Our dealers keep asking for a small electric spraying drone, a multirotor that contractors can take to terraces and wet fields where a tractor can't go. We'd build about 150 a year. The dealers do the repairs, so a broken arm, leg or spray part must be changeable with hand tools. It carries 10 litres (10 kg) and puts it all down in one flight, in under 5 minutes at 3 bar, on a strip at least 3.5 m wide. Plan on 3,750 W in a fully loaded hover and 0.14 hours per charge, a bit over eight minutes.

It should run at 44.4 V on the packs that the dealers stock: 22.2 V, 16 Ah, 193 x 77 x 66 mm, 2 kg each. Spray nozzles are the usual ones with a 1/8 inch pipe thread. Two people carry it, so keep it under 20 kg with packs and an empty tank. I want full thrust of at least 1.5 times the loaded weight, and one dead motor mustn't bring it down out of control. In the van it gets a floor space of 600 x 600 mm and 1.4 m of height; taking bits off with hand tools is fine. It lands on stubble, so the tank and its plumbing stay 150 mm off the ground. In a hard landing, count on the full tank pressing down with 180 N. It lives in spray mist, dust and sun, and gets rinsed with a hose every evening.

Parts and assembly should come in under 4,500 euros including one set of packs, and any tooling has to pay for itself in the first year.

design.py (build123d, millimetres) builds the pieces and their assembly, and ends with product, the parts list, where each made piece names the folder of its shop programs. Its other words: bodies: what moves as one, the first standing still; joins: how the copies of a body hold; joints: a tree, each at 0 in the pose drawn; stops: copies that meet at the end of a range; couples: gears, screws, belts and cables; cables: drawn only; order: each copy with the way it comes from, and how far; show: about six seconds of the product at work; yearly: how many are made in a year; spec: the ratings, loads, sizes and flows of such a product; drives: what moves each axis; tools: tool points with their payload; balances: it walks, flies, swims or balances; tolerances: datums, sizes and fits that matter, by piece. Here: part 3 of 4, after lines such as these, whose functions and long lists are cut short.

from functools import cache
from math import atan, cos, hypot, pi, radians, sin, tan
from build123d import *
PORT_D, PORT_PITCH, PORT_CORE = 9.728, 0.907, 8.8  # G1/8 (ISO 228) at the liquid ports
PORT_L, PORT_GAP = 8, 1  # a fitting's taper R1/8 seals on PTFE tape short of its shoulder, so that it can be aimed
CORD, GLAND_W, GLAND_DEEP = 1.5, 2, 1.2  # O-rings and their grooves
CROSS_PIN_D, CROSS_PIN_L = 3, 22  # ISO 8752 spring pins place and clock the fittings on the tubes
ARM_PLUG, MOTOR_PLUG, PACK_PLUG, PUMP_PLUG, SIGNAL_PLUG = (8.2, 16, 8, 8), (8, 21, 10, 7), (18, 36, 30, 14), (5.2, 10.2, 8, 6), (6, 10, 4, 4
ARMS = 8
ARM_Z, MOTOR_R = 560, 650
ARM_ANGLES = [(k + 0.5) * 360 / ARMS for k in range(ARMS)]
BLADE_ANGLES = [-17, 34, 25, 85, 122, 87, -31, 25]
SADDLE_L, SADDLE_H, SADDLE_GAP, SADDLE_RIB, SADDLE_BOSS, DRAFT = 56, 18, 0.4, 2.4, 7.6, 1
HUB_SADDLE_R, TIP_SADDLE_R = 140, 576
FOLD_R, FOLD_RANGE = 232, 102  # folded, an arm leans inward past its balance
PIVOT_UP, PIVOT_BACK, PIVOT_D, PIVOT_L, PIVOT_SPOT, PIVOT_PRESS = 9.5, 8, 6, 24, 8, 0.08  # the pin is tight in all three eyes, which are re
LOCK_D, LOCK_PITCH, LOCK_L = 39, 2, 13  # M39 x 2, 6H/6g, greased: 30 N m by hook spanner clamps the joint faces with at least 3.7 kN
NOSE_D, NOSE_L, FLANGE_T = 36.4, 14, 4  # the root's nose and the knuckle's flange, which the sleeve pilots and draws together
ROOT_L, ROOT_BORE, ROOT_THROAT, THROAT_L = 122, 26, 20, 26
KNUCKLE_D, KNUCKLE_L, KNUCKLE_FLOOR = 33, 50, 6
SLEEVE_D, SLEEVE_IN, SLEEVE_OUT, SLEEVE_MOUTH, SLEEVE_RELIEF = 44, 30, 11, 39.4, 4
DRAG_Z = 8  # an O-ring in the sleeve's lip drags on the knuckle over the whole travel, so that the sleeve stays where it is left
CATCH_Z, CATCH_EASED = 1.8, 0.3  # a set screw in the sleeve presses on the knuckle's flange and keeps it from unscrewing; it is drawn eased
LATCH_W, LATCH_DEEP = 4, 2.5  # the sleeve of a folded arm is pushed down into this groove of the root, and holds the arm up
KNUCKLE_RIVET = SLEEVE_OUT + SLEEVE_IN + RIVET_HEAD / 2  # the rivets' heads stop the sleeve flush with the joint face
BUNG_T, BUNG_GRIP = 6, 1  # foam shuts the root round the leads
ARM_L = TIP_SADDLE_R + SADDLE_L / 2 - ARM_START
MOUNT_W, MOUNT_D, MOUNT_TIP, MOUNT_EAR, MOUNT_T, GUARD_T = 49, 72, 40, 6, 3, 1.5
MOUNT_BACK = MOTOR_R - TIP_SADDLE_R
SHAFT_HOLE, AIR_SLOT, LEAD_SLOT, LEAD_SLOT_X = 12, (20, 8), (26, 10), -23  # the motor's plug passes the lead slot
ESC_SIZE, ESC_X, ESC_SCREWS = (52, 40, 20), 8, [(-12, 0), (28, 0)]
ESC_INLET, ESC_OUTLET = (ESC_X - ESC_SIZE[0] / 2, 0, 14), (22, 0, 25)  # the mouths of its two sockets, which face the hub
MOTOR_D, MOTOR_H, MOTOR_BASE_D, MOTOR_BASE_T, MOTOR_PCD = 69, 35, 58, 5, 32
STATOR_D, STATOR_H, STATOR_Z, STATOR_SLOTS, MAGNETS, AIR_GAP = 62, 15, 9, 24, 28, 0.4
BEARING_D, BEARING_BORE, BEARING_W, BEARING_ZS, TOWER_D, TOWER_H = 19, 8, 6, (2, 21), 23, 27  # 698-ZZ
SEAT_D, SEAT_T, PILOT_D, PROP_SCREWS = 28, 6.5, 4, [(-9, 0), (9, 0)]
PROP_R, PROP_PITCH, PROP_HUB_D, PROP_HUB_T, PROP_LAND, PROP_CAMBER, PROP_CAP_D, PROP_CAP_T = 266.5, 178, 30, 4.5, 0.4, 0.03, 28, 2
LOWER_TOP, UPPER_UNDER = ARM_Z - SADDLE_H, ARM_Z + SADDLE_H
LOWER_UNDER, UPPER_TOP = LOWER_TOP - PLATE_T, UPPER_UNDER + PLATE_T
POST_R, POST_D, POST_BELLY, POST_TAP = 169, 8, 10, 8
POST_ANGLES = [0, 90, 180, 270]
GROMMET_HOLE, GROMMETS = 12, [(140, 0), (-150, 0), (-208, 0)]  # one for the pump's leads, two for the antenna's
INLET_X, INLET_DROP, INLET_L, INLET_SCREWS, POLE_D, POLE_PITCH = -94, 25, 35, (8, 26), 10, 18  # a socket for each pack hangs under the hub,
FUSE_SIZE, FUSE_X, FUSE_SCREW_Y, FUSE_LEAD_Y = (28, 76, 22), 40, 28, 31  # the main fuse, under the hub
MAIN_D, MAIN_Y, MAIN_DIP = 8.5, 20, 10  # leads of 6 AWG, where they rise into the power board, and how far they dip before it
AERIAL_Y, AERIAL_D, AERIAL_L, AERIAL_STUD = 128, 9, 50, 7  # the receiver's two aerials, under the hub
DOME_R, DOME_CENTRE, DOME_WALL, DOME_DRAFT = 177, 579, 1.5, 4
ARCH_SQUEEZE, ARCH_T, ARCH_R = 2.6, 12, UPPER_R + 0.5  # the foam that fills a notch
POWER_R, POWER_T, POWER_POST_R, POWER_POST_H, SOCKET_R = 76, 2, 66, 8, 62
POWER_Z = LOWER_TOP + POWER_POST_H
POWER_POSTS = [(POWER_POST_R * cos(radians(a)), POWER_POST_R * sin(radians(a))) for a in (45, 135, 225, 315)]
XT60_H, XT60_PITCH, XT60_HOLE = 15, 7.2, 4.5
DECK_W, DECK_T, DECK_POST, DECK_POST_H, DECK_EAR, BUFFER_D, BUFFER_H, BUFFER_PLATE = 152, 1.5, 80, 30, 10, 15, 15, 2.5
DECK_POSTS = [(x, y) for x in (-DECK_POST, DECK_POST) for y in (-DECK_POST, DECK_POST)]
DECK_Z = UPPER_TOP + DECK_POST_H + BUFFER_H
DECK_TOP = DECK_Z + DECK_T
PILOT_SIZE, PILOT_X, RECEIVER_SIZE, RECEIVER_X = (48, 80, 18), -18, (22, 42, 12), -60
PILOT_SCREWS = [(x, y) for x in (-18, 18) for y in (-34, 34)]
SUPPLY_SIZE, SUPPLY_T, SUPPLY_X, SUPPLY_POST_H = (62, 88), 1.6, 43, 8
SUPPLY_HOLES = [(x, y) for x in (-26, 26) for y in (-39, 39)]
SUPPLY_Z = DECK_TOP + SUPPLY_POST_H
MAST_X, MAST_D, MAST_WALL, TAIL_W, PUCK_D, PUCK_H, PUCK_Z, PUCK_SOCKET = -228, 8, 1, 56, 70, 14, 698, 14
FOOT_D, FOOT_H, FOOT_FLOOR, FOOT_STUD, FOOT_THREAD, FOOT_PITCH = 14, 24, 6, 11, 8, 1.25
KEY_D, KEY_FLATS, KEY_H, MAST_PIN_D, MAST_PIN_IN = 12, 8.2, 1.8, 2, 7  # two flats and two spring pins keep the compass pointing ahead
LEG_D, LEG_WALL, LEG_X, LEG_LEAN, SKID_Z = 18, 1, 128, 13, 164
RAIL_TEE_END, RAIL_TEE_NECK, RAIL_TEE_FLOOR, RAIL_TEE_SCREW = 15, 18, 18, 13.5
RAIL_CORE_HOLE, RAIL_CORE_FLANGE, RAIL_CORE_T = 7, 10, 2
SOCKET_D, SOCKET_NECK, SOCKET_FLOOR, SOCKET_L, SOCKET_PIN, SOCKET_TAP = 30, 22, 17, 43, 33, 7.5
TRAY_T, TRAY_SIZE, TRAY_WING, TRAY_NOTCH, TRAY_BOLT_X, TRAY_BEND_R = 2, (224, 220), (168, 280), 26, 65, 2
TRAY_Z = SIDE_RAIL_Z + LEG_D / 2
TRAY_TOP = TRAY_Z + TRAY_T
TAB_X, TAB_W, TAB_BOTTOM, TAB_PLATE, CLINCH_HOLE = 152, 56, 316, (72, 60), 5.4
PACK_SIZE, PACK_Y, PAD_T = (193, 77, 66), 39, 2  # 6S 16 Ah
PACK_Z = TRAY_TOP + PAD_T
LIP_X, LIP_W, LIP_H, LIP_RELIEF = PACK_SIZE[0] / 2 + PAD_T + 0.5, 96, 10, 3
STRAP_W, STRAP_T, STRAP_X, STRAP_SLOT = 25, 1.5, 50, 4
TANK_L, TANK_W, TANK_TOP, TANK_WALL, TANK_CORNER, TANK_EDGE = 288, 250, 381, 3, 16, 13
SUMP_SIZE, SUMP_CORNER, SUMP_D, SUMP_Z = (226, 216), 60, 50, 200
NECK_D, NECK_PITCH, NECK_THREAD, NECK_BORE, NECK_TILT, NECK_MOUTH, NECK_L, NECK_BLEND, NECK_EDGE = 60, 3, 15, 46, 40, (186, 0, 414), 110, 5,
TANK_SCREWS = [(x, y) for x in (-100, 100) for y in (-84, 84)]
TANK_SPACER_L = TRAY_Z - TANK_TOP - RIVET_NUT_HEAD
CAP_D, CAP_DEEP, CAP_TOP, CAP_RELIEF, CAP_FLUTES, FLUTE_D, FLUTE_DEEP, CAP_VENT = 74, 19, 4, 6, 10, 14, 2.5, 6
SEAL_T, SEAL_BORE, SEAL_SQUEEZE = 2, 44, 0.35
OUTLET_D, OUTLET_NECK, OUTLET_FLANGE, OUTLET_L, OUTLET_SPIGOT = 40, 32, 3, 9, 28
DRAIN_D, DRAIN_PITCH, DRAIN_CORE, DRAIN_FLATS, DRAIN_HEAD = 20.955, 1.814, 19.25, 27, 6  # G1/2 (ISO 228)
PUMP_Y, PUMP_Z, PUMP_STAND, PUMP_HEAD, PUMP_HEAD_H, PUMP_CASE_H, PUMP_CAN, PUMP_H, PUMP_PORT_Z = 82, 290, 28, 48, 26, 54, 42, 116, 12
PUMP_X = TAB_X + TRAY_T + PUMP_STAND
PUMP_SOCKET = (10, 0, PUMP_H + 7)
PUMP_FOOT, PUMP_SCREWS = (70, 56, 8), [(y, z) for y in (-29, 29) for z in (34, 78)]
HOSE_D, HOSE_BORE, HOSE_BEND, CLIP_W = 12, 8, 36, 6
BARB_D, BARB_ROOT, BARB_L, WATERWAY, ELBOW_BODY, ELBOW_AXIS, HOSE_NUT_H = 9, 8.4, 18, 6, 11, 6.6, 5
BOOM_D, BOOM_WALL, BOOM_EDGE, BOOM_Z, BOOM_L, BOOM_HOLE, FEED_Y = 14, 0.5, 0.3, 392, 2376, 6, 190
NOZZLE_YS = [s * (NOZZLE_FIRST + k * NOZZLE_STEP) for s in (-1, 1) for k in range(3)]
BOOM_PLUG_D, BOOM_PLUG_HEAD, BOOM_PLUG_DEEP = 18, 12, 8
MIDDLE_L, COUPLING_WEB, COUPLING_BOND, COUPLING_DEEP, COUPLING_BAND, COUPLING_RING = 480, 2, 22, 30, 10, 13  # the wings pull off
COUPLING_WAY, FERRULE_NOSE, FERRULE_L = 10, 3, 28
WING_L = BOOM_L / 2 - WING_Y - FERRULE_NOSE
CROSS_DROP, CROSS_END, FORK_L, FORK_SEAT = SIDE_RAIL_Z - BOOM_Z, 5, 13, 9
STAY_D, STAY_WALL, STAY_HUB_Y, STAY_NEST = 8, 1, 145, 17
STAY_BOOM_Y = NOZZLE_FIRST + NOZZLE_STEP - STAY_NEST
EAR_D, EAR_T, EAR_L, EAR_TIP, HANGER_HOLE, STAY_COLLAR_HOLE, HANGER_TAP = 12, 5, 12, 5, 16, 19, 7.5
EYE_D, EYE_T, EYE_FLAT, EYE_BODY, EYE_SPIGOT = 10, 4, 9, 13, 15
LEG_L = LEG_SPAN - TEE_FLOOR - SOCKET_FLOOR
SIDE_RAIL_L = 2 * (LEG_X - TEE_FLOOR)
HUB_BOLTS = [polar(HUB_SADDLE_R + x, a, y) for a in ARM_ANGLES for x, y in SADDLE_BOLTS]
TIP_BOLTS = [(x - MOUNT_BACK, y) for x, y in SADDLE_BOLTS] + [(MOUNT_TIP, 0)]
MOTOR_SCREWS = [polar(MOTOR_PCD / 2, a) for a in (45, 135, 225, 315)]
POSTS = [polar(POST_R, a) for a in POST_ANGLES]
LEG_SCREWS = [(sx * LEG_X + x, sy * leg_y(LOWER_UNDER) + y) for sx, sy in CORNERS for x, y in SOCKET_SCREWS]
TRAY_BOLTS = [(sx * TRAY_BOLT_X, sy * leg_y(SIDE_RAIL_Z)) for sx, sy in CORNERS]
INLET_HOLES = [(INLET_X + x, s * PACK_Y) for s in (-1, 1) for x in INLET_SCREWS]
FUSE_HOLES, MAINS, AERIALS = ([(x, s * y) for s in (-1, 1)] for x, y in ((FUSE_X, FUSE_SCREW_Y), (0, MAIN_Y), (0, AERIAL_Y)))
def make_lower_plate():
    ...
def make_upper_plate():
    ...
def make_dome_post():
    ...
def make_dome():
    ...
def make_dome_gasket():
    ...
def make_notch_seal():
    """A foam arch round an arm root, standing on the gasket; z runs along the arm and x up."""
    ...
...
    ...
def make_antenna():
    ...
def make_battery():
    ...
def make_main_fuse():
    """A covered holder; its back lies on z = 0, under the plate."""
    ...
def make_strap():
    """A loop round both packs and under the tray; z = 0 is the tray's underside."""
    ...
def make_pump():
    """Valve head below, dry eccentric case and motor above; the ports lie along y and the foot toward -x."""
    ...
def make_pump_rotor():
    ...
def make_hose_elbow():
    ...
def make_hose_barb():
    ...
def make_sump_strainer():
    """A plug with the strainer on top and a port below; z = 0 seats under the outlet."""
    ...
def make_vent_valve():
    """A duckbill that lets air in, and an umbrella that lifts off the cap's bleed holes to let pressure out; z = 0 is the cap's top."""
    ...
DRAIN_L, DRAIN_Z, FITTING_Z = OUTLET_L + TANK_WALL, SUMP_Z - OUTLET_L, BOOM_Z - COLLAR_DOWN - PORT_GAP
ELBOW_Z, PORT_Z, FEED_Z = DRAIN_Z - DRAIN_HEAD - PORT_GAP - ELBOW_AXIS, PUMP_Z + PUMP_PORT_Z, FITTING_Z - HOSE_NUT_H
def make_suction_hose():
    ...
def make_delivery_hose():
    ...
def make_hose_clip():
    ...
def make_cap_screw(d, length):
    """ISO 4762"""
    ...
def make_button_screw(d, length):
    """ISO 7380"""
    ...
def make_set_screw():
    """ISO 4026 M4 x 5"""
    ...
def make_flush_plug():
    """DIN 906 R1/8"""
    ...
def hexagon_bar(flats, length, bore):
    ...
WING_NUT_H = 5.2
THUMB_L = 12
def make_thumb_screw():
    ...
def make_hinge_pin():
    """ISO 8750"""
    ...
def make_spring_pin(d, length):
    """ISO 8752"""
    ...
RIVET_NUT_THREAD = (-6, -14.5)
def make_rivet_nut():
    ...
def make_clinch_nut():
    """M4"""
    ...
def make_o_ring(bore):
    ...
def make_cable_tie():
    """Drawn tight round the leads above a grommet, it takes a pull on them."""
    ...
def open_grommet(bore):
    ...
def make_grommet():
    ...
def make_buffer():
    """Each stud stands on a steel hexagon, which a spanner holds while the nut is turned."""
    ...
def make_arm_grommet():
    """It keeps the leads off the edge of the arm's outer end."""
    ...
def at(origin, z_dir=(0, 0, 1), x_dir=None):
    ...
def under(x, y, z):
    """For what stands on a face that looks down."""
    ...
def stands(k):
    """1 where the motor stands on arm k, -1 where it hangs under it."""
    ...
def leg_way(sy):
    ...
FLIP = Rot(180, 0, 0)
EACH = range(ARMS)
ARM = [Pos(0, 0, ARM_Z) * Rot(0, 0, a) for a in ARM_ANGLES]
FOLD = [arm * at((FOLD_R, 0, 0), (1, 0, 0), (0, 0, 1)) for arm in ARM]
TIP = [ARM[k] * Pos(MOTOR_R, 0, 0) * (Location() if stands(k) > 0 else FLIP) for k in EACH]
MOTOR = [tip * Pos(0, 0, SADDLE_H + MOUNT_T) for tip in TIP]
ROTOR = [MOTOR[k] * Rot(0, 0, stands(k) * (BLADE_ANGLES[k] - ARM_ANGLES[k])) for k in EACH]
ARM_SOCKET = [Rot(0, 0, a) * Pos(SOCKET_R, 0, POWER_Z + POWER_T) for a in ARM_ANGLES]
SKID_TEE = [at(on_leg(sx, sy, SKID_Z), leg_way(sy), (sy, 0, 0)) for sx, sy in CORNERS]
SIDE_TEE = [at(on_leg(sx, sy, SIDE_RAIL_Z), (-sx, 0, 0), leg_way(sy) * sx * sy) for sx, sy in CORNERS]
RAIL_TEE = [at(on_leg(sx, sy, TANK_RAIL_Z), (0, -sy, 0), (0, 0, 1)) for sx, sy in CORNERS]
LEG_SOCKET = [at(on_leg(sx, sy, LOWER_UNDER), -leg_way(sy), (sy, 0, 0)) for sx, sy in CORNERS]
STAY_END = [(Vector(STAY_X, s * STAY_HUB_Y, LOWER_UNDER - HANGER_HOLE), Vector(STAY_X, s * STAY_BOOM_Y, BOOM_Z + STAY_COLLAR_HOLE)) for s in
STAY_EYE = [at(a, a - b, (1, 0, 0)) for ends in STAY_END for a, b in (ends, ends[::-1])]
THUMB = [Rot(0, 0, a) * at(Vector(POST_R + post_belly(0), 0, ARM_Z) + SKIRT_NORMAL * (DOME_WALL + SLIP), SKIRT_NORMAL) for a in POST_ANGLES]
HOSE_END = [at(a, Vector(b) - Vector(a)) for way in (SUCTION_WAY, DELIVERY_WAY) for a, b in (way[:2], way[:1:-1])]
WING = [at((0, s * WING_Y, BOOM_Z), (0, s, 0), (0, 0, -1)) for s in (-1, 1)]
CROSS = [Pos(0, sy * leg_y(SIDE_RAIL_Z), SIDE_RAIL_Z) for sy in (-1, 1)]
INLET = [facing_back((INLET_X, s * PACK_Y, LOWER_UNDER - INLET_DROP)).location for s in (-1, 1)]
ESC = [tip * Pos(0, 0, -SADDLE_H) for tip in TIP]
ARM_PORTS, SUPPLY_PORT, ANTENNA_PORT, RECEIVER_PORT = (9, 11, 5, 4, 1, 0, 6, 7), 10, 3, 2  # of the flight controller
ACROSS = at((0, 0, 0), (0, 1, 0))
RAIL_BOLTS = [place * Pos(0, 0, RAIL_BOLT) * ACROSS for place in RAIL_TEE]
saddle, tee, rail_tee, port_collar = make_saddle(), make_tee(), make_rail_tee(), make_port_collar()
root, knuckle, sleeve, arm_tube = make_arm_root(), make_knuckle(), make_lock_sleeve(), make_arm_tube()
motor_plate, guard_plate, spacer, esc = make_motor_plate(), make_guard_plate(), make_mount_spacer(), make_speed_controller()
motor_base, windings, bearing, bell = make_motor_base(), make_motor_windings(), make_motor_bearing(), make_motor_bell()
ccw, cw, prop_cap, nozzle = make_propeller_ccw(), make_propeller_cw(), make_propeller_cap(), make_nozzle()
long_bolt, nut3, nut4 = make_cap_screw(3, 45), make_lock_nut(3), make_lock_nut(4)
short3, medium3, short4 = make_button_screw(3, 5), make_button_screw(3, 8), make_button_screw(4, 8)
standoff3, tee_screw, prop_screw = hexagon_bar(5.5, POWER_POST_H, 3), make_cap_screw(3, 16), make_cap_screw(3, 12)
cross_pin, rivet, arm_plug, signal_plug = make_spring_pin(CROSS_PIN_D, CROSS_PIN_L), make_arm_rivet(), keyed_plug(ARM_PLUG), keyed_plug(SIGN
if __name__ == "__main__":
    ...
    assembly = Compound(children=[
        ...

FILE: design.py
        *[place * Pos(0, 0, RAIL_TEE_NECK / 2) * make_cap_screw(3, 25) for place in RAIL_BOLTS],  # Rail bolt
        *[place * under(0, 0, -RAIL_TEE_NECK / 2) * nut3 for place in RAIL_BOLTS],  # Rail nut
        *[place * make_leg_socket() for place in LEG_SOCKET],  # Leg socket
        *[place * at((0, 0, SOCKET_PIN), (1, 0, 0)) * cross_pin for place in LEG_SOCKET],  # Leg pin
        *[Pos(x, y, LOWER_TOP) * short4 for x, y in LEG_SCREWS],  # Leg screw
        Location() * make_tank(),  # Tank-1
        NECK_PLANE.location * make_neck_ring(),  # Neck ring-1
        NECK_PLANE.location * make_filler_cap(),  # Filler cap-1
        NECK_PLANE.location * Pos(0, 0, -SEAL_SQUEEZE) * make_cap_seal(),  # Cap seal-1
        NECK_PLANE.location * Pos(0, 0, CAP_CEILING + CAP_TOP) * make_vent_valve(),  # Vent valve-1
        Pos(0, 0, SUMP_Z) * make_tank_outlet(),  # Tank outlet-1
        Pos(0, 0, DRAIN_Z) * make_sump_strainer(),  # Sump strainer-1
        under(0, 0, ELBOW_Z + ELBOW_AXIS) * make_hose_elbow(),  # Hose elbow-1
        *[Pos(x, y, TANK_TOP) * make_rivet_nut() for x, y in TANK_SCREWS],  # Rivet nut
        *[Pos(x, y, TRAY_Z - TANK_SPACER_L) * make_tank_spacer() for x, y in TANK_SCREWS],  # Tank spacer
        *[Pos(x, y, TRAY_TOP) * make_cap_screw(5, 55) for x, y in TANK_SCREWS],  # Tank screw
        Pos(0, 0, TRAY_Z) * make_battery_tray(),  # Battery tray-1
        *[Pos(x, y, TRAY_TOP) * make_button_screw(4, 30) for x, y in TRAY_BOLTS],  # Tray bolt
        *[under(x, y, TRAY_Z - LEG_D - RAIL_CORE_T) * nut4 for x, y in TRAY_BOLTS],  # Tray nut
        Pos(0, 0, TRAY_TOP) * make_battery_pad(),  # Battery pad-1
        *[at((s * LIP_X, 0, TRAY_TOP + LIP_H), (-s, 0, 0), (0, 0, 1)) * make_lip_pad() for s in (-1, 1)],  # Lip pad
        *[Pos(0, s * PACK_Y, PACK_Z) * make_battery() for s in (-1, 1)],  # Battery
        *[Pos(s * STRAP_X, 0, TRAY_Z) * make_strap() for s in (-1, 1)],  # Strap
        Pos(PUMP_X, PUMP_Y, PUMP_Z) * make_pump(),  # Pump-1
        Pos(PUMP_X, PUMP_Y, PUMP_Z) * make_pump_rotor(),  # Pump rotor-1
        Pos(PUMP_X, PUMP_Y, PUMP_Z) * Pos(*PUMP_SOCKET) * keyed_plug(PUMP_PLUG),  # Pump plug-1
        *[at((TAB_X, PUMP_Y + y, PUMP_Z + z), (-1, 0, 0)) * make_clinch_nut() for y, z in PUMP_SCREWS],  # Clinch nut
        *[at((TAB_X + TRAY_T + PUMP_FOOT[2], PUMP_Y + y, PUMP_Z + z), (1, 0, 0)) * make_button_screw(4, 14) for y, z in PUMP_SCREWS],  # Pump screw
        Location() * make_suction_hose(),  # Suction hose-1
        Location() * make_delivery_hose(),  # Delivery hose-1
        *[place * Pos(0, 0, BARB_L / 2) * make_hose_clip() for place in HOSE_END],  # Hose clip
        at((0, -MIDDLE_L / 2, BOOM_Z), (0, 1, 0), (0, 0, -1)) * make_boom(),  # Boom-1
        *[place * make_boom_coupling() for place in WING],  # Boom coupling
        *[place * Pos(0, 0, COUPLING_RING) * make_o_ring(BOOM_D) for place in WING],  # Boom O-ring
        *[place * Pos(0, 0, FERRULE_NOSE) * make_boom_wing() for place in WING],  # Boom wing
        *[place * Pos(0, 0, FERRULE_NOSE) * make_wing_ferrule() for place in WING],  # Wing ferrule
        *[place * at((COUPLING_D / 2, 0, COUPLING_SCREW), (1, 0, 0)) * make_set_screw() for place in WING],  # Wing screw
        *[place * make_cross_clamp() for place in CROSS],  # Cross clamp
        *[place * Pos(0, 0, CROSS_TOP) * make_set_screw() for place in CROSS],  # Set screw
        *[place * at((FORK_SEAT, 0, FORK_SCREW), (1, 0, 0)) * make_cap_screw(3, 20) for place in CROSS],  # Fork screw
        *[Pos(0, y, BOOM_Z) * port_collar for y in (*NOZZLE_YS, FEED_Y)],  # Port collar
        *[Pos(0, y, BOOM_Z - BOOM_D / 2) * make_port_dowel() for y in (*NOZZLE_YS, FEED_Y)],  # Port dowel
        *[Pos(0, y, FITTING_Z) * nozzle for y in NOZZLE_YS],  # Nozzle
        under(0, FEED_Y, FITTING_Z) * make_hose_barb(),  # Hose barb-1
        *[at((0, s * BOOM_L / 2, BOOM_Z), (0, s, 0)) * make_boom_plug() for s in (-1, 1)],  # Boom plug
        *[at((0, s * (BOOM_L / 2 + BOOM_PLUG_HEAD), BOOM_Z), (0, s, 0)) * make_flush_plug() for s in (-1, 1)],  # Flush plug
        *[at((0, s * STAY_BOOM_Y, BOOM_Z), x_dir=(s, 0, 0)) * make_stay_collar() for s in (-1, 1)],  # Stay collar
        *[under(0, s * STAY_HUB_Y, LOWER_UNDER) * make_stay_hanger() for s in (-1, 1)],  # Stay hanger
        *[Pos(0, s * STAY_HUB_Y, LOWER_TOP) * medium3 for s in (-1, 1)],  # Hanger screw
        *[at(a, b - a) * Pos(0, 0, EYE_BODY) * make_stay() for a, b in STAY_END],  # Stay
        *[place * make_stay_eye() for place in STAY_EYE],  # Stay eye
        *[place * at((EYE_T / 2, 0, 0), (1, 0, 0)) * make_cap_screw(3, 14) for place in STAY_EYE],  # Stay bolt
        *[place * at((-EYE_T / 2 - EAR_T, 0, 0), (-1, 0, 0)) * nut3 for place in STAY_EYE],  # Stay nut
        Pos(0, 0, LOWER_UNDER) * make_lower_plate(),  # Lower plate-1
        Pos(0, 0, UPPER_UNDER) * make_upper_plate(),  # Upper plate-1
        *[Rot(0, 0, a) * Pos(POST_R, 0, ARM_Z) * make_dome_post() for a in POST_ANGLES],  # Dome post
        *[place * medium3 for place in [under(x, y, LOWER_UNDER) for x, y in POSTS] + [Pos(x, y, UPPER_TOP) for x, y in POSTS]],  # Post screw
        *[Pos(x, y, LOWER_UNDER) * make_grommet() for x, y in GROMMETS],  # Grommet
        *[Pos(x, y, LOWER_TOP + 2) * make_cable_tie() for x, y in GROMMETS[:2]],  # Cable tie
        Pos(0, 0, LOWER_TOP) * make_dome_gasket(),  # Dome gasket-1
        Pos(0, 0, DOME_CENTRE) * make_dome(),  # Dome-1
        *[place * make_thumb_screw() for place in THUMB],  # Thumb screw
        *[place * make_battery_socket() for place in INLET],  # Battery socket
        *[place * make_battery_plug() for place in INLET],  # Battery plug
        Pos(FUSE_X, 0, LOWER_UNDER) * make_main_fuse(),  # Main fuse-1
        *[Pos(x, y, LOWER_TOP) * medium3 for x, y in INLET_HOLES + FUSE_HOLES],  # Socket screw
        *[Pos(x, y, LOWER_UNDER) * open_grommet(MAIN_D) for x, y in MAINS],  # Main grommet
        *[Pos(x, y, LOWER_UNDER) * make_aerial() for x, y in AERIALS],  # Aerial
        *[Pos(x, y, LOWER_TOP) * hexagon_bar(10, 3, 6) for x, y in AERIALS],  # Aerial nut
        Pos(0, 0, POWER_Z) * make_power_board(),  # Power board-1
        Pos(SUPPLY_X, 0, SUPPLY_Z) * make_supply_board(),  # Supply board-1
        *[place * standoff3 for place in [Pos(x, y, LOWER_TOP) for x, y in POWER_POSTS] + [Pos(SUPPLY_X + x, y, DECK_TOP) for x, y in SUPPLY_HOLES]],  # Board standoff
        *[place * short3 for place in [under(x, y, LOWER_UNDER) for x, y in POWER_POSTS] + [Pos(x, y, POWER_Z + POWER_T) for x, y in POWER_POSTS]],  # Board screw
        *[place * short3 for place in [under(SUPPLY_X + x, y, DECK_Z) for x, y in SUPPLY_HOLES] + [Pos(SUPPLY_X + x, y, SUPPLY_Z + SUPPLY_T) for x, y in SUPPLY_HOLES]],  # Board screw
        *[place * make_arm_socket() for place in ARM_SOCKET],  # Arm socket
        *[place * Pos(0, 0, XT60_H) * arm_plug for place in ARM_SOCKET],  # Arm plug
        *[Pos(x, y, UPPER_TOP) * hexagon_bar(7, DECK_POST_H, 4) for x, y in DECK_POSTS],  # Deck standoff
        *[under(x, y, UPPER_UNDER) * short4 for x, y in DECK_POSTS],  # Deck screw
        *[Pos(x, y, DECK_Z - BUFFER_H) * make_buffer() for x, y in DECK_POSTS],  # Buffer
        *[Pos(x, y, DECK_TOP) * nut4 for x, y in DECK_POSTS],  # Deck nut
        Pos(0, 0, DECK_Z) * make_controller_deck(),  # Controller deck-1
        Pos(PILOT_X, 0, DECK_TOP) * make_flight_controller(),  # Flight controller-1
        *[under(PILOT_X + x, y, DECK_Z) * short3 for x, y in PILOT_SCREWS],  # Controller screw
        *[Pos(PILOT_X, 0, DECK_TOP + PILOT_SIZE[2]) * Pos(*PILOT_PORTS[i]) * signal_plug for i in (*ARM_PORTS, SUPPLY_PORT, ANTENNA_PORT, RECEIVER_PORT)],  # Signal plug
        Pos(RECEIVER_X, 0, DECK_TOP) * make_receiver(),  # Receiver-1
        Pos(MAST_X, 0, LOWER_TOP) * make_mast_foot(),  # Mast foot-1
        under(MAST_X, 0, LOWER_UNDER) * hexagon_bar(13, 6.8, FOOT_THREAD),  # Mast nut-1
        Pos(MAST_X, 0, LOWER_TOP + FOOT_FLOOR) * make_mast(),  # Mast-1
        *[Pos(MAST_X, 0, LOWER_TOP + FOOT_FLOOR + z) * ACROSS * make_spring_pin(MAST_PIN_D, FOOT_D) for z in MAST_PINS],  # Mast pin
        Pos(MAST_X, 0, PUCK_Z) * make_antenna(),  # Antenna-1
        *[arm * Pos(HUB_SADDLE_R, 0, 0) * turn * saddle for turn in (FLIP, Location()) for arm in ARM],  # Saddle
        *[tip * Pos(-MOUNT_BACK, 0, 0) * turn * saddle for turn in (FLIP, Location()) for tip in TIP],  # Saddle
        *[Pos(x, y, UPPER_TOP) * long_bolt for x, y in HUB_BOLTS],  # Hub bolt
        *[under(x, y, LOWER_UNDER) * nut3 for x, y in HUB_BOLTS],  # Hub nut
        *[place * root for place in FOLD],  # Arm root
        *[place * Pos(0, 0, -THROAT_L - BUNG_T) * make_root_bung() for place in FOLD],  # Root bung
        *[place * Pos(0, 0, ARCH_R - FOLD_R) * make_notch_seal() for place in FOLD],  # Notch seal
        *[place * Pos(0, 0, DRAG_Z) * make_o_ring(KNUCKLE_D) for place in FOLD],  # Sleeve O-ring
        *[place * knuckle for place in FOLD],  # Knuckle
        *[place * sleeve for place in FOLD],  # Lock sleeve
        *[place * at((-NOSE_D / 2 - CATCH_EASED - CROSS_END, 0, CATCH_Z), (-1, 0, 0)) * make_set_screw() for place in FOLD],  # Catch screw
        *[place * Pos(PIVOT_UP, -PIVOT_L / 2, -PIVOT_BACK) * ACROSS * make_hinge_pin() for place in FOLD],  # Hinge pin
        *[place * at((0, s * KNUCKLE_D / 2, KNUCKLE_RIVET), (0, s, 0)) * rivet for place in FOLD for s in (-1, 1)],  # Arm rivet
        *[place * Pos(0, 0, KNUCKLE_FLOOR) * arm_tube for place in FOLD],  # Arm tube
        *[place * Pos(0, 0, KNUCKLE_FLOOR + ARM_L) * make_arm_grommet() for place in FOLD],  # Arm grommet
        *[tip * Pos(0, 0, SADDLE_H) * motor_plate for tip in TIP],  # Motor plate
        *[tip * Pos(LEAD_SLOT_X, 0, SADDLE_H) * make_lead_bush() for tip in TIP],  # Lead bush
        *[tip * Pos(0, 0, -SADDLE_H - GUARD_T) * guard_plate for tip in TIP],  # Guard plate

        *[tip * Pos(MOUNT_TIP, 0, -SADDLE_H) * spacer for tip in TIP],  # Mount spacer
        *[motor * Pos(x, y) * long_bolt for motor in MOTOR for x, y in TIP_BOLTS],  # Mount bolt
        *[tip * under(x, y, -SADDLE_H - GUARD_T) * nut3 for tip in TIP for x, y in TIP_BOLTS],  # Mount nut
        *[place * esc for place in ESC],  # Speed controller
        *[place * facing_back(ESC_INLET).location * arm_plug for place in ESC],  # Controller plug
        *[place * facing_back(ESC_OUTLET).location * keyed_plug(MOTOR_PLUG) for place in ESC],  # Motor plug
        *[tip * under(x, y, -SADDLE_H - GUARD_T) * short3 for tip in TIP for x, y in ESC_SCREWS],  # Guard screw
        *[place * motor_base for place in MOTOR],  # Motor base
        *[place * windings for place in MOTOR],  # Motor windings
        *[place * Pos(0, 0, z) * bearing for place in MOTOR for z in BEARING_ZS],  # Motor bearing
        *[place * bell for place in ROTOR],  # Motor bell
        *[tip * under(x, y, SADDLE_H) * short4 for tip in TIP for x, y in MOTOR_SCREWS],  # Motor screw
        *[place * Pos(0, 0, MOTOR_H + PROP_HUB_T / 2) * FLIP * ccw for place in ROTOR[1::2]],  # Propeller CCW
        *[place * Pos(0, 0, MOTOR_H + PROP_HUB_T / 2) * cw for place in ROTOR[::2]],  # Propeller CW
        *[place * Pos(0, 0, MOTOR_H + PROP_HUB_T) * prop_cap for place in ROTOR],  # Propeller cap
        *[place * Pos(x, y, MOTOR_H + PROP_HUB_T + PROP_CAP_T) * prop_screw for place in ROTOR for x, y in PROP_SCREWS],  # Propeller screw
    ])

# ---------------------------------------------------------------- product

ALUMINIUM, BLACK, BRIGHT = "aluminium 6061-T6", "black anodised", "aluminium"
PITCH = {3: 0.5, 4: 0.7, 5: 0.8}
X, Y, Z = Vector(1, 0, 0), Vector(0, 1, 0), Vector(0, 0, 1)


def xyz(v):
    return [round(c, 4) + 0.0 for c in Vector(v)]


def point(place, *local):
    return (place * Pos(*local)).position


def way(place, local):
    return point(place, local) - place.position


def named(name, *numbers):
    return [f"{name}-{n}" for n in numbers]


def lot(name, count, k=0):
    """The k-th lot of so many copies."""
    return named(name, *range(k * count + 1, (k + 1) * count + 1))


def thread(male, d, start, end, pitch=None):
    return {"male": male, "d": d, "pitch": pitch or PITCH[d], "from": xyz(start), "to": xyz(end)}


def made(name, finish=BLACK, material=ALUMINIUM, **more):
    return {name: {"folder": name.lower().replace(" ", "_"), "material": material, "finish": finish, **more}}


def bought(name, what, finish=None, material=None, grams=None, **more):
    facts = {"finish": finish, "material": material, "grams": grams, **more}
    return {name: {"bought": what, **{key: value for key, value in facts.items() if value is not None}}}


OUTRUNNER = "brushless outrunner motor 6215, 170 KV, 12S, 1400 W"
PUMP = "diaphragm pump with motor 44 V 30 W (12S), 2.5 L/min, with a bypass relief valve at 4 bar"
PROPELLER = "balanced carbon fibre propeller 21 x 7 with a bore of 4 and two holes 18 apart"
PORT_THREAD = [thread(True, PORT_D, (0, 0, 0), (0, 0, -PORT_L), PORT_PITCH)]
STEEL, WET_STEEL, SPRING_STEEL, NYLON, ACETAL = "stainless steel 304", "stainless steel 316", "stainless spring steel 301", "PA6", "acetal (POM)"
# Every screw, stud and nut that has no nylon insert or patch is set with medium thread locker, which is not listed as a join
FASTENERS = {
    "ISO4762 M3x12": ["Propeller screw"], "ISO4762 M3x14": ["Stay bolt"], "ISO4762 M3x16": ["Tee screw"], "ISO4762 M3x20": ["Fork screw"], "ISO4762 M3x25": ["Rail bolt"],
    "ISO4762 M3x45": ["Hub bolt", "Mount bolt"], "ISO4762 M4x35": ["Jaw bolt"], "ISO4762 M5x55": ["Tank screw"],
    "ISO7380 M3x5": ["Board screw", "Guard screw", "Controller screw"], "ISO7380 M3x8": ["Hanger screw", "Post screw", "Socket screw"],
    "ISO7380 M4x8": ["Leg screw", "Deck screw", "Motor screw"], "ISO7380 M4x14": ["Pump screw"], "ISO7380 M4x30": ["Tray bolt"],
    "ISO4026 M4x5": ["Set screw", "Wing screw"], "ISO10511 M3": ["Stay nut", "Hub nut", "Mount nut", "Rail nut"], "ISO10511 M4": ["Tray nut", "Deck nut"],
    "ISO4032 M8": ["Mast nut"], "ISO4035 M6": ["Aerial nut"], "CLINCH M4": ["Clinch nut"]}

PIECES = {
    **made("Riser rail", BRIGHT), **made("Riser post", BRIGHT), **made("Riser bar", BRIGHT), **made("Clamp jaw", "black plastic", ACETAL),
    **made("Skid"), **made("Foam sleeve", "grey foam", "foam"), **made("Tee"), **made("Rail tee"), **made("Leg"), **made("Side rail"), **made("Tank rail"), **made("Leg socket"),
    **made("Tank", "white plastic", "HDPE"), **made("Neck ring", "white plastic", "HDPE", threads=[thread(True, NECK_D, (0, 0, 0), (0, 0, -NECK_THREAD), NECK_PITCH)]),
    **made("Filler cap", "black plastic", ACETAL, threads=[thread(False, NECK_D, (0, 0, CAP_CEILING - CAP_DEEP), (0, 0, CAP_CEILING - CAP_RELIEF), NECK_PITCH)]),
    **made("Cap seal", "black rubber", "rubber NBR"), **made("Battery tray", material="aluminium 5052-H32"),
    **made("Tank outlet", "white plastic", "HDPE", threads=[thread(False, DRAIN_D, (0, 0, -OUTLET_L), (0, 0, TANK_WALL), DRAIN_PITCH)]),
    **made("Battery pad", "black foam", "foam"), **made("Rail core", BRIGHT), **made("Boom wing", "black paint", WET_STEEL), **made("Boom coupling", "stainless steel", WET_STEEL),
    **made("Notch seal", "black foam", "foam"), **made("Lead bush", "black rubber", "rubber EPDM"), **made("Root bung", "black foam", "foam"),
    **made("Lip pad", "black foam", "foam"), **made("Tank spacer"), **made("Wing ferrule", "black plastic", ACETAL), **made("Port dowel", "black plastic", ACETAL), **made("Boom", "black paint", WET_STEEL),
    **made("Cross clamp"), **made("Port collar", "stainless steel", WET_STEEL), **made("Boom plug", "stainless steel", WET_STEEL), **made("Stay collar"), **made("Stay hanger"), **made("Stay"), **made("Stay eye"),
    **made("Lower plate"), **made("Upper plate"), **made("Dome post"), **made("Dome gasket", "black foam", "foam"), **made("Dome", "gloss black plastic", "ASA"),
    **made("Power board", "green plastic", "FR4"), **made("Supply board", "green plastic", "FR4"), **made("Controller deck"), **made("Mast foot"), **made("Mast"),
    **made("Saddle", "black plastic", "PA6-GF30"), **made("Arm tube"), **made("Motor plate"), **made("Guard plate"), **made("Mount spacer"),
    **made("Arm root", threads=[thread(True, LOCK_D, (0, 0, -NOSE_L), (0, 0, LOCK_END), LOCK_PITCH)]), **made("Knuckle", BRIGHT),
    **made("Lock sleeve", BRIGHT, threads=[thread(False, LOCK_D, (0, 0, LOCK_END), (0, 0, NUT_END), LOCK_PITCH)]), **made("Propeller cap"),
    **bought("Propeller CCW", f"{PROPELLER}, anticlockwise", "#38383a plastic", "carbon fibre laminate", 48),
    **bought("Propeller CW", f"{PROPELLER}, clockwise", "#38383a plastic", "carbon fibre laminate", 48),
    **bought("Motor base", OUTRUNNER, BLACK, ALUMINIUM, 38, threads=[thread(False, 4, (x, y, 0), (x, y, MOTOR_BASE_T)) for x, y in MOTOR_SCREWS]),
    **bought("Motor windings", OUTRUNNER, "copper", "copper", 160),
    **bought("Motor bearing", OUTRUNNER, "steel", "bearing steel 100Cr6", 7),
    **bought("Motor bell", OUTRUNNER, BLACK, ALUMINIUM, 98, threads=[thread(False, 3, (x, y, MOTOR_H), (x, y, MOTOR_H - SEAT_T)) for x, y in PROP_SCREWS]),
    **bought("Speed controller", "brushless speed controller 60 A, 12S, potted, with keyed sockets", BLACK, ALUMINIUM, 62, threads=[thread(False, 3, (x, y, 0), (x, y, 6)) for x, y in ESC_SCREWS]),
    **bought("Arm socket", "XT60 socket for boards, 60 A", "yellow plastic", NYLON, 3.5),
    **bought("Arm plug", "XT60 cable plug, 60 A", "yellow plastic", NYLON, 3.5),
    **bought("Controller plug", "XT60 cable plug with two signal pins, keyed, 60 A", "yellow plastic", NYLON, 4),
    **bought("Motor plug", "three-pole cable plug, keyed, 60 A", "black plastic", NYLON, 4),
    **bought("Pump plug", "XT30 cable plug, 30 A", "yellow plastic", NYLON, 1),
    **bought("Signal plug", "signal cable plug, keyed", "black plastic", NYLON, 0.3),
    **bought("Battery socket", "anti-spark socket with a foot, keyed, two shrouded pins of 10 mm, 300 A", "black plastic", NYLON, 45,
             threads=[thread(False, 3, (INLET_DROP, 0, -back), (INLET_DROP - 8, 0, -back)) for back in INLET_SCREWS]),
    **bought("Battery plug", "anti-spark cable plug, keyed, two sunk sockets of 10 mm, 300 A", "black plastic", NYLON, 38),
    **bought("Battery", "lithium polymer battery 6S 22.2 V 16 Ah 25C with balance socket, protection board and thermistor", "light grey plastic", "PVC", 1990),
    **bought("Strap", "hook and loop battery strap 25 x 600", "black fabric", "fabric", 14, flexible=True),
    **bought("Main fuse", "slow bolt-down fuse MIDI 200 A 58 V in a covered holder", "black plastic", "PA6 V0", 50,
             threads=[thread(False, 3, (0, s * FUSE_SCREW_Y, 0), (0, s * FUSE_SCREW_Y, -8)) for s in (-1, 1)]),
    **bought("Flight controller", "multirotor flight controller 5 V 3 W with gyroscopes, accelerometers and barometer", "dark grey plastic", "ABS", 75,
             threads=[thread(False, 3, (x, y, 0), (x, y, 6)) for x, y in PILOT_SCREWS]),
    **bought("Receiver", "radio control receiver 2.4 GHz for two aerials, 5 V 0.3 W", "black plastic", "ABS", 14),
    **bought("Aerial", "stub aerial 2.4 GHz with a stud M6 and a coaxial lead", "black plastic", "ABS", 6, threads=[thread(True, 6, (0, 0, 0), (0, 0, AERIAL_STUD), 1)]),
    **bought("Antenna", "satellite receiver with compass, 5 V 0.5 W", "black plastic", "ABS", 42),
    **bought("Pump", PUMP, "black plastic", "PP", 270),
    **bought("Pump rotor", PUMP, "steel", "steel C45", 90),
    **bought("Suction hose", "polyurethane hose 8 x 12, cut to length", "clear", "TPU", 24, tube=HOSE_D),
    **bought("Delivery hose", "polyurethane hose 8 x 12, cut to length", "clear", "TPU", 22, tube=HOSE_D),
    **bought("Hose clip", "ear hose clip 13.3", "stainless steel", STEEL, 1.2),
    **bought("Hose elbow", "swivel hose tail elbow R1/8 x 8", "black plastic", ACETAL, 3, threads=PORT_THREAD),
    **bought("Sump strainer", "suction strainer plug G1/2 with captive FKM seal and a port G1/8", "white plastic", "PP", 8,
             threads=[thread(True, DRAIN_D, (0, 0, 0), (0, 0, DRAIN_L), DRAIN_PITCH), thread(False, PORT_D, (0, 0, -DRAIN_HEAD), (0, 0, PORT_L + 2 - DRAIN_HEAD), PORT_PITCH)]),
    **bought("Vent valve", "two-way duckbill and umbrella vent for a hole of 6, opens at 5 mbar inward and 15 mbar outward", "black rubber", "rubber FKM", 0.5),
    **bought("Boom O-ring", f"ORING {BOOM_D}x{CORD}", "black rubber", "rubber FKM"),
    **bought("Sleeve O-ring", f"ORING {KNUCKLE_D}x{CORD}", "black rubber", "rubber NBR"),
    **bought("Hose barb", "hose tail R1/8 x 8", "black plastic", ACETAL, 2, threads=PORT_THREAD),
    **bought("Nozzle", "flat-fan spray nozzle 110-01 with strainer and anti-drip body, R1/8", "black plastic", ACETAL, 45,
             threads=[thread(True, PORT_D, (0, 0, 0), (0, 0, PORT_L), PORT_PITCH)]),
    **bought("Flush plug", "taper screw plug DIN 906 R1/8", "stainless steel", WET_STEEL, 3.5, threads=PORT_THREAD),
    **bought("Rivet nut", "closed-end blind rivet nut M5, flat head with seal", "stainless steel", STEEL, 3.2, threads=[thread(False, 5, *[(0, 0, z) for z in RIVET_NUT_THREAD])]),
    **bought("Grommet", "closed rubber grommet for a hole of 12 in a panel of 2", "black rubber", "rubber EPDM", 1),
    **bought("Main grommet", "open rubber grommet for a hole of 12 in a panel of 2", "black rubber", "rubber EPDM", 1),
    **bought("Cable tie", "cable tie 2.5 x 100", "black plastic", NYLON, 0.2, flexible=True),
    **bought("Buffer", "silicone gel buffer 15 x 15, 2.5 N/mm, with two studs M4 x 8 on hexagon plates", "grey rubber", "silicone", 11,
             threads=[thread(True, 4, (0, 0, 0), (0, 0, -8)), thread(True, 4, (0, 0, BUFFER_H), (0, 0, BUFFER_H + 8))]),
    **bought("Board standoff", "hexagon standoff M3 x 8, tapped through", "brass", "brass C360", 1.3, threads=[thread(False, 3, (0, 0, 0), (0, 0, POWER_POST_H))]),
    **bought("Deck standoff", "hexagon standoff M4 x 30, tapped through", BRIGHT, ALUMINIUM, 2.5, threads=[thread(False, 4, (0, 0, 0), (0, 0, DECK_POST_H))]),
    **bought("Thumb screw", "knurled thumb screw with collar M4 x 12, with nylon locking patch", "blackened steel", "stainless steel 303", 8,
             threads=[thread(True, 4, (0, 0, 0), (0, 0, -THUMB_L))]),
    **bought("Catch screw", "brass-tipped set screw M4 x 5 with nylon locking patch", "stainless steel", STEEL, 0.4, threads=[thread(True, 4, (0, 0, 0), (0, 0, -CROSS_END))]),
    **bought("Wing nut", "wing nut M4 with nylon locking insert", "stainless steel", STEEL, 2, threads=[thread(False, 4, (0, 0, 0), (0, 0, WING_NUT_H))]),
    **bought("Skid plug", "soft tube plug, round 18 x 1", "black rubber", "TPE", 2),
    **bought("Riser plug", "soft tube plug, square 16 x 1", "black rubber", "TPE", 2),
    **bought("Arm grommet", "rubber end grommet for tube 30 x 1, bore 16", "black rubber", "rubber EPDM", 4),
    **bought("Leg pin", f"spring pin ISO 8752 {CROSS_PIN_D} x {CROSS_PIN_L}", "stainless steel", SPRING_STEEL, 0.8, flexible=True),
    **bought("Tee pin", f"spring pin ISO 8752 {CROSS_PIN_D} x {CROSS_PIN_L}", "stainless steel", SPRING_STEEL, 0.8, flexible=True),
    **bought("Mast pin", f"spring pin ISO 8752 {MAST_PIN_D} x {FOOT_D}", "stainless steel", SPRING_STEEL, 0.2, flexible=True),
    **bought("Arm rivet", "blind rivet ISO 15977 3.2 x 6, dome head", BRIGHT, "aluminium 5052-H32", 0.3, set=True),
    **bought("Hinge pin", f"coiled spring pin ISO 8750 {PIVOT_D} x {PIVOT_L}", "stainless steel", SPRING_STEEL, 3),
    **{name: {"bought": standard, "finish": "stainless steel", "material": STEEL} for standard, names in FASTENERS.items() for name in names},
}


def propeller(k):
    return f"Propeller {'CW' if stands(k) > 0 else 'CCW'}-{k // 2 + 1}"


def tip_saddles(k):
    return named("Saddle", 2 * ARMS + k + 1, 3 * ARMS + k + 1)


def stator(k):
    return [*lot("Motor base", 1, k), *lot("Motor windings", 1, k), *lot("Motor bearing", 2, k)]


BODIES = {"frame": ["Lower plate-1"], "pump rotor": ["Pump rotor-1"], "filler cap": ["Filler cap-1", "Cap seal-1", "Vent valve-1"]}
JOINTS = [{"name": "pump", "type": "hinge", "on": "frame", "moves": "pump rotor", "at": [PUMP_X, PUMP_Y, PUMP_Z + PUMP_CASE_H], "axis": xyz(Z)},
          {"name": "filler cap", "type": "screw", "on": "frame", "moves": "filler cap", "at": xyz(NECK_MOUTH), "axis": xyz(NECK_AXIS), "pitch": NECK_PITCH,
           "range": [0, 360 * (CAP_DEEP - 1) // NECK_PITCH], "comes_out": True}]
DRIVES = [{"joint": "pump", "by": ["Pump-1", "Pump rotor-1"], "rated": 0.06, "peak": 0.15, "speed": 18000}]
STOPS, COUPLES = [], []
UNLOCKED = 360 * SLEEVE_IN // LOCK_PITCH  # the sleeve leaves its thread after 6.5 turns; it slides the rest of the way, which is counted in turns too
LATCHED = UNLOCKED - 360 * LATCH_DEEP / LOCK_PITCH
PARKED = [stands(k) * (BLADE_ANGLES[k] - ARM_ANGLES[k]) % 180 for k in EACH]  # the blades lie along the arm
for k in EACH:
    n = k + 1
    BODIES[f"arm {n}"] = [*(f"{name}-{n}" for name in ("Knuckle", "Arm tube", "Arm grommet", "Motor plate", "Lead bush", "Guard plate", "Mount spacer")),
                          *(f"{name}-{n}" for name in ("Speed controller", "Controller plug", "Motor plug")), *lot("Arm rivet", 2, k),
                          *tip_saddles(k), *stator(k), *lot("Mount bolt", 5, k), *lot("Mount nut", 5, k), *lot("Guard screw", 2, k), *lot("Motor screw", 4, k)]
    BODIES[f"sleeve {n}"] = [f"Lock sleeve-{n}", f"Sleeve O-ring-{n}", f"Catch screw-{n}"]
    BODIES[f"rotor {n}"] = [f"Motor bell-{n}", propeller(k), f"Propeller cap-{n}", *lot("Propeller screw", 2, k)]
    JOINTS += [
        # The sleeve is captive on the knuckle; it holds the arm open by the root's thread, and folded by the root's groove
        {"name": f"fold {n}", "type": "hinge", "on": "frame", "moves": f"arm {n}", "at": xyz(point(FOLD[k], PIVOT_UP, 0, -PIVOT_BACK)), "axis": xyz(way(FOLD[k], Y)),
         "range": [0, FOLD_RANGE], "after": {f"lock {n}.turn": UNLOCKED, f"rotor {n}": PARKED[k]}, "holds_by": [f"Lock sleeve-{n}", f"Arm root-{n}"]},
        {"name": f"lock {n}", "type": "turn-slide", "on": f"arm {n}", "moves": f"sleeve {n}", "at": xyz(FOLD[k].position), "axis": xyz(way(FOLD[k], Z)),
         "range": {"slide": [0, SLEEVE_IN], "turn": [0, UNLOCKED]}, "holds_by": [f"Sleeve O-ring-{n}", f"Knuckle-{n}"]},
        {"name": f"rotor {n}", "type": "hinge", "on": f"arm {n}", "moves": f"rotor {n}", "at": xyz(point(MOTOR[k], 0, 0, STATOR_Z)), "axis": xyz(-stands(k) * Z)}]
    STOPS += [{"joint": f"fold {n}", "at": angle, "between": [f"Knuckle-{n}", f"Arm root-{n}"]} for angle in (0, FOLD_RANGE)]
    STOPS += [{"joint": f"lock {n}.slide", "at": end, "between": [f"Lock sleeve-{n}", other]} for end, other in ((0, f"Knuckle-{n}"), (SLEEVE_IN, f"Arm rivet-{2 * n}"))]
    COUPLES.append({"follows": f"lock {n}.slide", "drive": f"lock {n}.turn", "ratio": LOCK_PITCH / 360, "between": [f"Lock sleeve-{n}", f"Arm root-{n}"]})
    DRIVES.append({"joint": f"rotor {n}", "by": [f"Motor windings-{n}", f"Motor bell-{n}"], "rated": 1.2, "peak": 1.8, "speed": 36600})  # 6100 rpm: 62 N at 1.5 N m


def join(how, first, second):
    """Pairs off two lists of copies; a single copy is joined to each of the other list."""
    count = max(len(first), len(second))
    return [[first[i * len(first) // count], second[i * len(second) // count], how] for i in range(count)]


JOINS = [
    *join("weld", lot("Riser post", 4), named("Riser rail", 1, 2)), *join("weld", lot("Riser post", 4), named("Riser rail", 3, 4)),
    *[pair for k in (0, 1) for rail in lot("Riser rail", 2, k) for pair in join("weld", lot("Riser bar", 2, k), [rail])],
    *join("press", lot("Riser plug", 8), lot("Riser rail", 4)), *join("press", lot("Skid plug", 4), lot("Skid", 2)), *join("glue", lot("Foam sleeve", 4), lot("Skid", 2)),
    *join("clamp", lot("Clamp jaw", 4), lot("Skid", 2)),
    *join("clamp", lot("Tee", 4), lot("Skid", 2)), *join("clamp", lot("Tee", 4), lot("Leg", 4)),
    *join("clamp", lot("Tee", 4, 1), lot("Leg", 4)), *join("clamp", lot("Tee", 4, 1), lot("Side rail", 2)),
    *join("clamp", lot("Rail tee", 4), lot("Leg", 4)), *join("clamp", lot("Rail tee", 4), named("Tank rail", 1, 2, 1, 2)),
    *join("glue", lot("Leg", 4), lot("Leg socket", 4)), *join("press", lot("Leg pin", 4), lot("Leg socket", 4)),
    *join("press", lot("Tee pin", 14), [*lot("Tee", 8), *lot("Rail tee", 4), *lot("Cross clamp", 2)]), *join("clamp", lot("Cross clamp", 2), ["Boom-1"]),
    *join("weld", ["Tank outlet-1", "Neck ring-1"], ["Tank-1"]), *join("crimp", lot("Rivet nut", 4), ["Tank-1"]),  # spin welds; the nuts are upset behind the wall
    *[pair for strap in lot("Strap", 2) for pair in join("tie", [strap], [*lot("Battery", 2), "Battery tray-1"])],
    *join("clamp", lot("Hose clip", 4), ["Suction hose-1", "Delivery hose-1"]),
    *join("press", ["Suction hose-1"], ["Hose elbow-1", "Pump-1"]), *join("press", ["Delivery hose-1"], ["Pump-1", "Hose barb-1"]),
    *join("glue", ["Port collar-7", *lot("Boom coupling", 2)], ["Boom-1"]), *join("glue", lot("Stay eye", 4), lot("Stay", 2)),
    *join("press", lot("Port dowel", 7), lot("Port collar", 7)), *join("press", lot("Wing ferrule", 2), lot("Boom wing", 2)),
    *[pair for copies in (lot("Port collar", 6), lot("Stay collar", 2), lot("Boom plug", 2)) for pair in join("glue", copies, lot("Boom wing", 2))],
    *join("snap", [*lot("Grommet", 3), *lot("Main grommet", 2)], ["Lower plate-1"]), ["Vent valve-1", "Filler cap-1", "snap"], *join("press", lot("Clinch nut", 4), ["Battery tray-1"]),
    ["Dome gasket-1", "Lower plate-1", "glue"], *join("glue", lot("Notch seal", ARMS), lot("Arm root", ARMS)), *join("press", lot("Lead bush", ARMS), lot("Motor plate", ARMS)),
    *join("press", lot("Battery plug", 2), lot("Battery socket", 2)), *join("press", lot("Signal plug", 11), ["Flight controller-1"]), ["Pump plug-1", "Pump-1", "press"],
    *[pair for plug in ("Controller plug", "Motor plug") for pair in join("press", lot(plug, ARMS), lot("Speed controller", ARMS))],  # by their sprung contacts
    *join("rests", lot("Cable tie", 2), lot("Grommet", 2)),
    *join("solder", lot("Arm socket", ARMS), ["Power board-1"]), *join("press", lot("Arm plug", ARMS), lot("Arm socket", ARMS)),
    ["Receiver-1", "Controller deck-1", "glue"],  # by hook and loop tape
    *join("glue", ["Mast-1"], ["Mast foot-1", "Antenna-1"]), *join("press", lot("Mast pin", 2), ["Mast foot-1", "Antenna-1"]),
    *join("press", lot("Hinge pin", ARMS), lot("Arm root", ARMS)), *join("glue", lot("Arm tube", ARMS), lot("Knuckle", ARMS)),
    *join("stake", lot("Arm rivet", 2 * ARMS), lot("Arm tube", ARMS)), *join("press", lot("Root bung", ARMS), lot("Arm root", ARMS)),
    *join("press", lot("Arm grommet", ARMS), lot("Arm tube", ARMS)), *join("glue", ["Battery pad-1", *lot("Lip pad", 2)], ["Battery tray-1"]),
]


def put(copies, source=None, travel=40):
    step = {"put": [copies] if isinstance(copies, str) else copies}
    return step if source is None else {**step, "from": xyz(source), "travel": travel}


def put_by(copies, *moves):
    return {**put(copies), "path": [xyz(move) for move in moves]}


def group(name, steps, source, travel):
    return [{"group": name, "steps": steps}, put(f"@{name}", source, travel)]


def side_frame(i):
    """Skid, two legs and side rail: i = 0 on the right of the craft, 1 on the left."""
    sy, ends = 2 * i - 1, ((2 * i + 1, -X), (2 * i + 2, X))
    rail = [put(f"Side rail-{i + 1}"), put(f"Cross clamp-{i + 1}", X, SIDE_RAIL_L), put(f"Tee pin-{13 + i}", sy * Y), put(f"Set screw-{i + 1}", Z),
            *[put(f"Tee-{4 + n}", end) for n, end in ends]]
    return [put(f"Skid-{i + 1}"), *[put(f"{name}-{n}", end, 160) for name in ("Tee", "Foam sleeve", "Skid plug") for n, end in ends],
            put(lot("Leg", 2, i), leg_way(sy)), put(lot("Rail tee", 2, i), leg_way(sy), LEG_L), *group(f"side rail {i + 1}", rail, leg_way(sy), 160),
            put(lot("Leg socket", 2, i), leg_way(sy), 60), *[put(f"Leg pin-{n}", end) for n, end in ends],
            *[put(f"{name}-{4 * row + n}", way(places[n - 1], Y)) for name in ("Tee pin", "Tee screw") for row, places in enumerate((SKID_TEE, SIDE_TEE, RAIL_TEE)) for n, _ in ends]]


def tray_bolts(i):
    return [put(lot("Rail core", 2, i), -Z), put(lot("Tray bolt", 2, i), Z), put(lot("Tray nut", 2, i), -Z)]


def jaws(i):
    out = (2 * i - 1) * Y
    return [put(f"Clamp jaw-{2 * i + 1}", -out), put(f"Clamp jaw-{2 * i + 2}", out), put(lot("Jaw bolt", 2, i), -out, 50), put(lot("Wing nut", 2, i), out)]


def arm_steps(k):
    n, out, across, up = k + 1, way(FOLD[k], Z), way(FOLD[k], Y), stands(k) * Z
    motor = [put(f"Motor plate-{n}"), put([*stator(k), f"Motor bell-{n}"], up), put(lot("Motor screw", 4, k), -up), put(f"Lead bush-{n}", -up)]
    guard = [put(f"Guard plate-{n}"), put(f"Speed controller-{n}", up), put(lot("Guard screw", 2, k), -up)]
    sleeve = [put(f"Lock sleeve-{n}"), {"put": [f"Sleeve O-ring-{n}"], "in_place": "opened"}]
    return [put(f"Arm root-{n}"), put(f"Notch seal-{n}", -out, 90), put(f"Root bung-{n}", -out, ROOT_L),
            put(f"Knuckle-{n}", out), put(f"Hinge pin-{n}", across), *group(f"sleeve {n}", sleeve, out, 90), put(f"Catch screw-{n}", -Z), put(f"Arm tube-{n}", out, 60),
            put(f"Arm rivet-{2 * n - 1}", -across), put(f"Arm rivet-{2 * n}", across),
            put(f"Arm grommet-{n}", out), put(tip_saddles(k)[0], -up), put(tip_saddles(k)[1], up), *group(f"motor {n}", motor, up, 40), put(f"Mount spacer-{n}", -up),
            *group(f"guard {n}", guard, -up, 40), put(lot("Mount bolt", 5, k), up, 70), put(lot("Mount nut", 5, k), -up),
            *[put_by(f"{name}-{n}", -(plug[3] + 1) * out, 60 * across) for name, plug in (("Controller plug", ARM_PLUG), ("Motor plug", MOTOR_PLUG))]]


def wing_steps(i):
    """The wing on the right of the craft (i = 0) or on its left."""
    n, out, (inner, middle, outer) = i + 1, (2 * i - 1) * Y, lot("Port collar", 3, i)
    wing = [put(f"Boom wing-{n}"), put(f"Wing ferrule-{n}", -out), *[put(copy, out, WING_L) for copy in (inner, f"Stay collar-{n}", middle, outer, f"Boom plug-{n}")],
            put(lot("Port dowel", 3, i), -Z), put(lot("Nozzle", 3, i), -Z), put(f"Flush plug-{n}", out)]
    return [*group(f"wing {n}", wing, out, 60), put(f"Wing screw-{n}", -Z)]


RISER_STEPS = [put("Riser rail-1"), put(lot("Riser bar", 2), Y), put("Riser rail-2", Y), put(lot("Riser post", 4), Z), put(lot("Riser rail", 2, 1), Z), put(lot("Riser bar", 2, 1), Z),
               put(named("Riser plug", 1, 3, 5, 7), -X), put(named("Riser plug", 2, 4, 6, 8), X)]
TRAY_STEPS = [put("Battery tray-1"), put(lot("Clinch nut", 4), -X), put("Battery pad-1", Z), put("Lip pad-1", X), put("Lip pad-2", -X)]
BOOM_STEPS = [put("Boom-1"), put("Port collar-7", Y, 80), put("Port dowel-7", -Z), put("Boom coupling-1", -Y), put("Boom coupling-2", Y),
              {"put": lot("Boom O-ring", 2), "in_place": "opened"}]
TANK_STEPS = [put("Tank-1"), put("Neck ring-1", NECK_AXIS), put("Tank outlet-1", -Z), put("Sump strainer-1", -Z, 50), put("Hose elbow-1", -Z),
              put(lot("Rivet nut", 4), Z), put(lot("Tank spacer", 4), Z)]
PUMP_STEPS = [put(["Pump-1", "Pump rotor-1"], X, 80), put(lot("Pump screw", 4), X, 80), put("Pump plug-1", Z), put("Hose barb-1", -Z),
              *[put(f"Hose clip-{i + 1}", way(place, Z), 25) for i, place in enumerate(HOSE_END)], {"put": ["Suction hose-1", "Delivery hose-1"], "in_place": "threaded"}]
HUB_STEPS = [put("Lower plate-1"), put([*lot("Dome post", 4), *lot("Board standoff", 4), *lot("Grommet", 3), *lot("Main grommet", 2), "Mast foot-1"], Z),
             put([*lot("Post screw", 4), *lot("Board screw", 4), *lot("Stay hanger", 2), *lot("Battery socket", 2), "Main fuse-1", *lot("Aerial", 2), "Mast nut-1"], -Z),
             put([*lot("Hanger screw", 2), *lot("Socket screw", 6), *lot("Aerial nut", 2)], Z), put(["Power board-1", "Dome gasket-1"], Z, 60),
             put([*lot("Arm socket", ARMS), *lot("Board screw", 4, 1)], Z), {"put": lot("Cable tie", 2), "in_place": "tied"}]
DECK_STEPS = [put("Controller deck-1"), put([*lot("Board standoff", 4, 1), "Flight controller-1", "Receiver-1"], Z), put([*lot("Board screw", 4, 2), *lot("Controller screw", 4)], -Z),
              put("Supply board-1", Z), put(lot("Board screw", 4, 3), Z)]
# The boom and then the tank go into the finished landing gear from below, and so come out of it for washing or repair
ORDER = [
    *side_frame(1), *group("tray", TRAY_STEPS, -Y, 300), *tray_bolts(1), *group("right frame", side_frame(0), -Y, 60), *tray_bolts(0),
    {"group": "boom", "steps": BOOM_STEPS}, put_by("@boom", -30 * Z, -MIDDLE_L * Y), put(lot("Fork screw", 2), X),
    *group("tank", TANK_STEPS, -Z, 300), put(lot("Tank screw", 4), Z, 70), put(lot("Tank rail", 2), -Z, 80),
    *[put(f"{name}-{i + 1}", s * way(place, Z)) for name, s in (("Rail bolt", 1), ("Rail nut", -1)) for i, place in enumerate(RAIL_BOLTS)],
    *PUMP_STEPS, *group("riser", RISER_STEPS, -Z, 40), *jaws(0), *jaws(1), *wing_steps(0), *wing_steps(1),
    *group("hub", HUB_STEPS, Z, 60), put([*lot("Leg screw", 16), *lot("Saddle", ARMS)], Z),
    *[step for k in EACH for step in group(f"arm {k + 1}", arm_steps(k), Z, 100)], put(lot("Saddle", ARMS, 1), Z),
    *group("lid", [put("Upper plate-1"), put(lot("Deck standoff", 4), Z), put(lot("Deck screw", 4), -Z)], Z, 60),
    put([*lot("Hub bolt", 4 * ARMS), *lot("Post screw", 4, 1), *lot("Arm plug", ARMS), *lot("Buffer", 4)], Z, 60),
    *[put_by(lot("Hub nut", 4, k), -20 * Z, 200 * way(ARM[k], X)) for k in EACH],
    *group("deck", DECK_STEPS, Z, 40), put([*lot("Deck nut", 4), *lot("Signal plug", 11), "Mast-1"], Z), put("Antenna-1", Z), put(lot("Mast pin", 2), Y, 20),
    *[step for i in (0, 1) for step in group(f"stay {i + 1}", [put(f"Stay-{i + 1}"), *[put(f"Stay eye-{j + 1}", way(STAY_EYE[j], Z)) for j in (2 * i, 2 * i + 1)]], X, 20)],
    put(lot("Stay bolt", 4), X, 20), put(lot("Stay nut", 4), -X, 20),
    *[put_by(pack, (LIP_H - PAD_T + 0.5) * Z, -260 * X) for pack in lot("Battery", 2)], {"put": lot("Strap", 2), "in_place": "tied"}, put(lot("Battery plug", 2), -X, 20),
    put("Dome-1", Z, 220), *[put_by(f"Thumb screw-{i + 1}", 16 * way(place, Z), 100 * Z) for i, place in enumerate(THUMB)],
    *group("cap", [put("Filler cap-1"), put("Cap seal-1", -NECK_AXIS), put("Vent valve-1", NECK_AXIS)], NECK_AXIS, 25),
    *[put(copies, stands(first) * Z) for first in (0, 1) for copies in (
        [propeller(k) for k in EACH[first::2]], [f"Propeller cap-{k + 1}" for k in EACH[first::2]], [screw for k in EACH[first::2] for screw in lot("Propeller screw", 2, k)])],
]

RED, DARK, BEND = "red rubber", "black rubber", 3.3  # a cable bends by so many diameters


def cable(d, finish, corners, bodies=("frame",)):
    """A cable by its corners, each rounded; the last of the bodies holds all corners that are left."""
    corners = [Vector(c) for c in corners]
    body = [bodies[min(i, len(bodies) - 1)] for i in range(len(corners))]
    heading = [(b - a).normalized() for a, b in zip(corners, corners[1:])]
    through = [[body[0], xyz(corners[0]), xyz(heading[0])]]
    for i in range(1, len(corners) - 1):
        back = BEND * d * tan(radians(heading[i - 1].get_angle(heading[i])) / 2)
        through.append([body[i], xyz(corners[i] - heading[i - 1] * back), xyz(heading[i - 1])])
        if back > 0.5:
            through.append([body[i], xyz(corners[i] + heading[i] * back), xyz(heading[i])])
    return {"d": d, "finish": finish, "through": through + [[body[-1], xyz(corners[-1]), xyz(heading[-1])]]}


LOOM_Z, LINK_Z, UNDER_DECK, UNDER_HUB = 672, 660, 606, 516  # the levels at which leads run across
BOARD_TOP, SUPPLY_TOP, PACK_END = POWER_Z + POWER_T, SUPPLY_Z + SUPPLY_T, -PACK_SIZE[0] / 2
POWER_DROP_R, POWER_LOOP_Z, SIGNAL_RISE_R, TIP_LANES, TIP_Z = 88, 32, 96, (2, -2, 5), ESC_INLET[2] - SADDLE_H  # in an arm's coordinates
SLACK_FROM, SLACK_STEP, SLACK_WAVE = 295, 24, (-4, 10, -10, 10, -10, 10, -10, 10, -4)  # it pays out the 26 that the folded hinge takes
SHEATH_D, SHEATH_Z, SHEATH_END = 9, -5, FOLD_R + 40  # a braided sleeve, taped on the three leads, keeps them off the metal and out of the joint faces


def into_port(index, z):
    x, y = PILOT_PORTS[index]
    return [(PILOT_X + x, y, z), (PILOT_X + x, y, DECK_TOP + PILOT_SIZE[2] + SIGNAL_PLUG[2])]
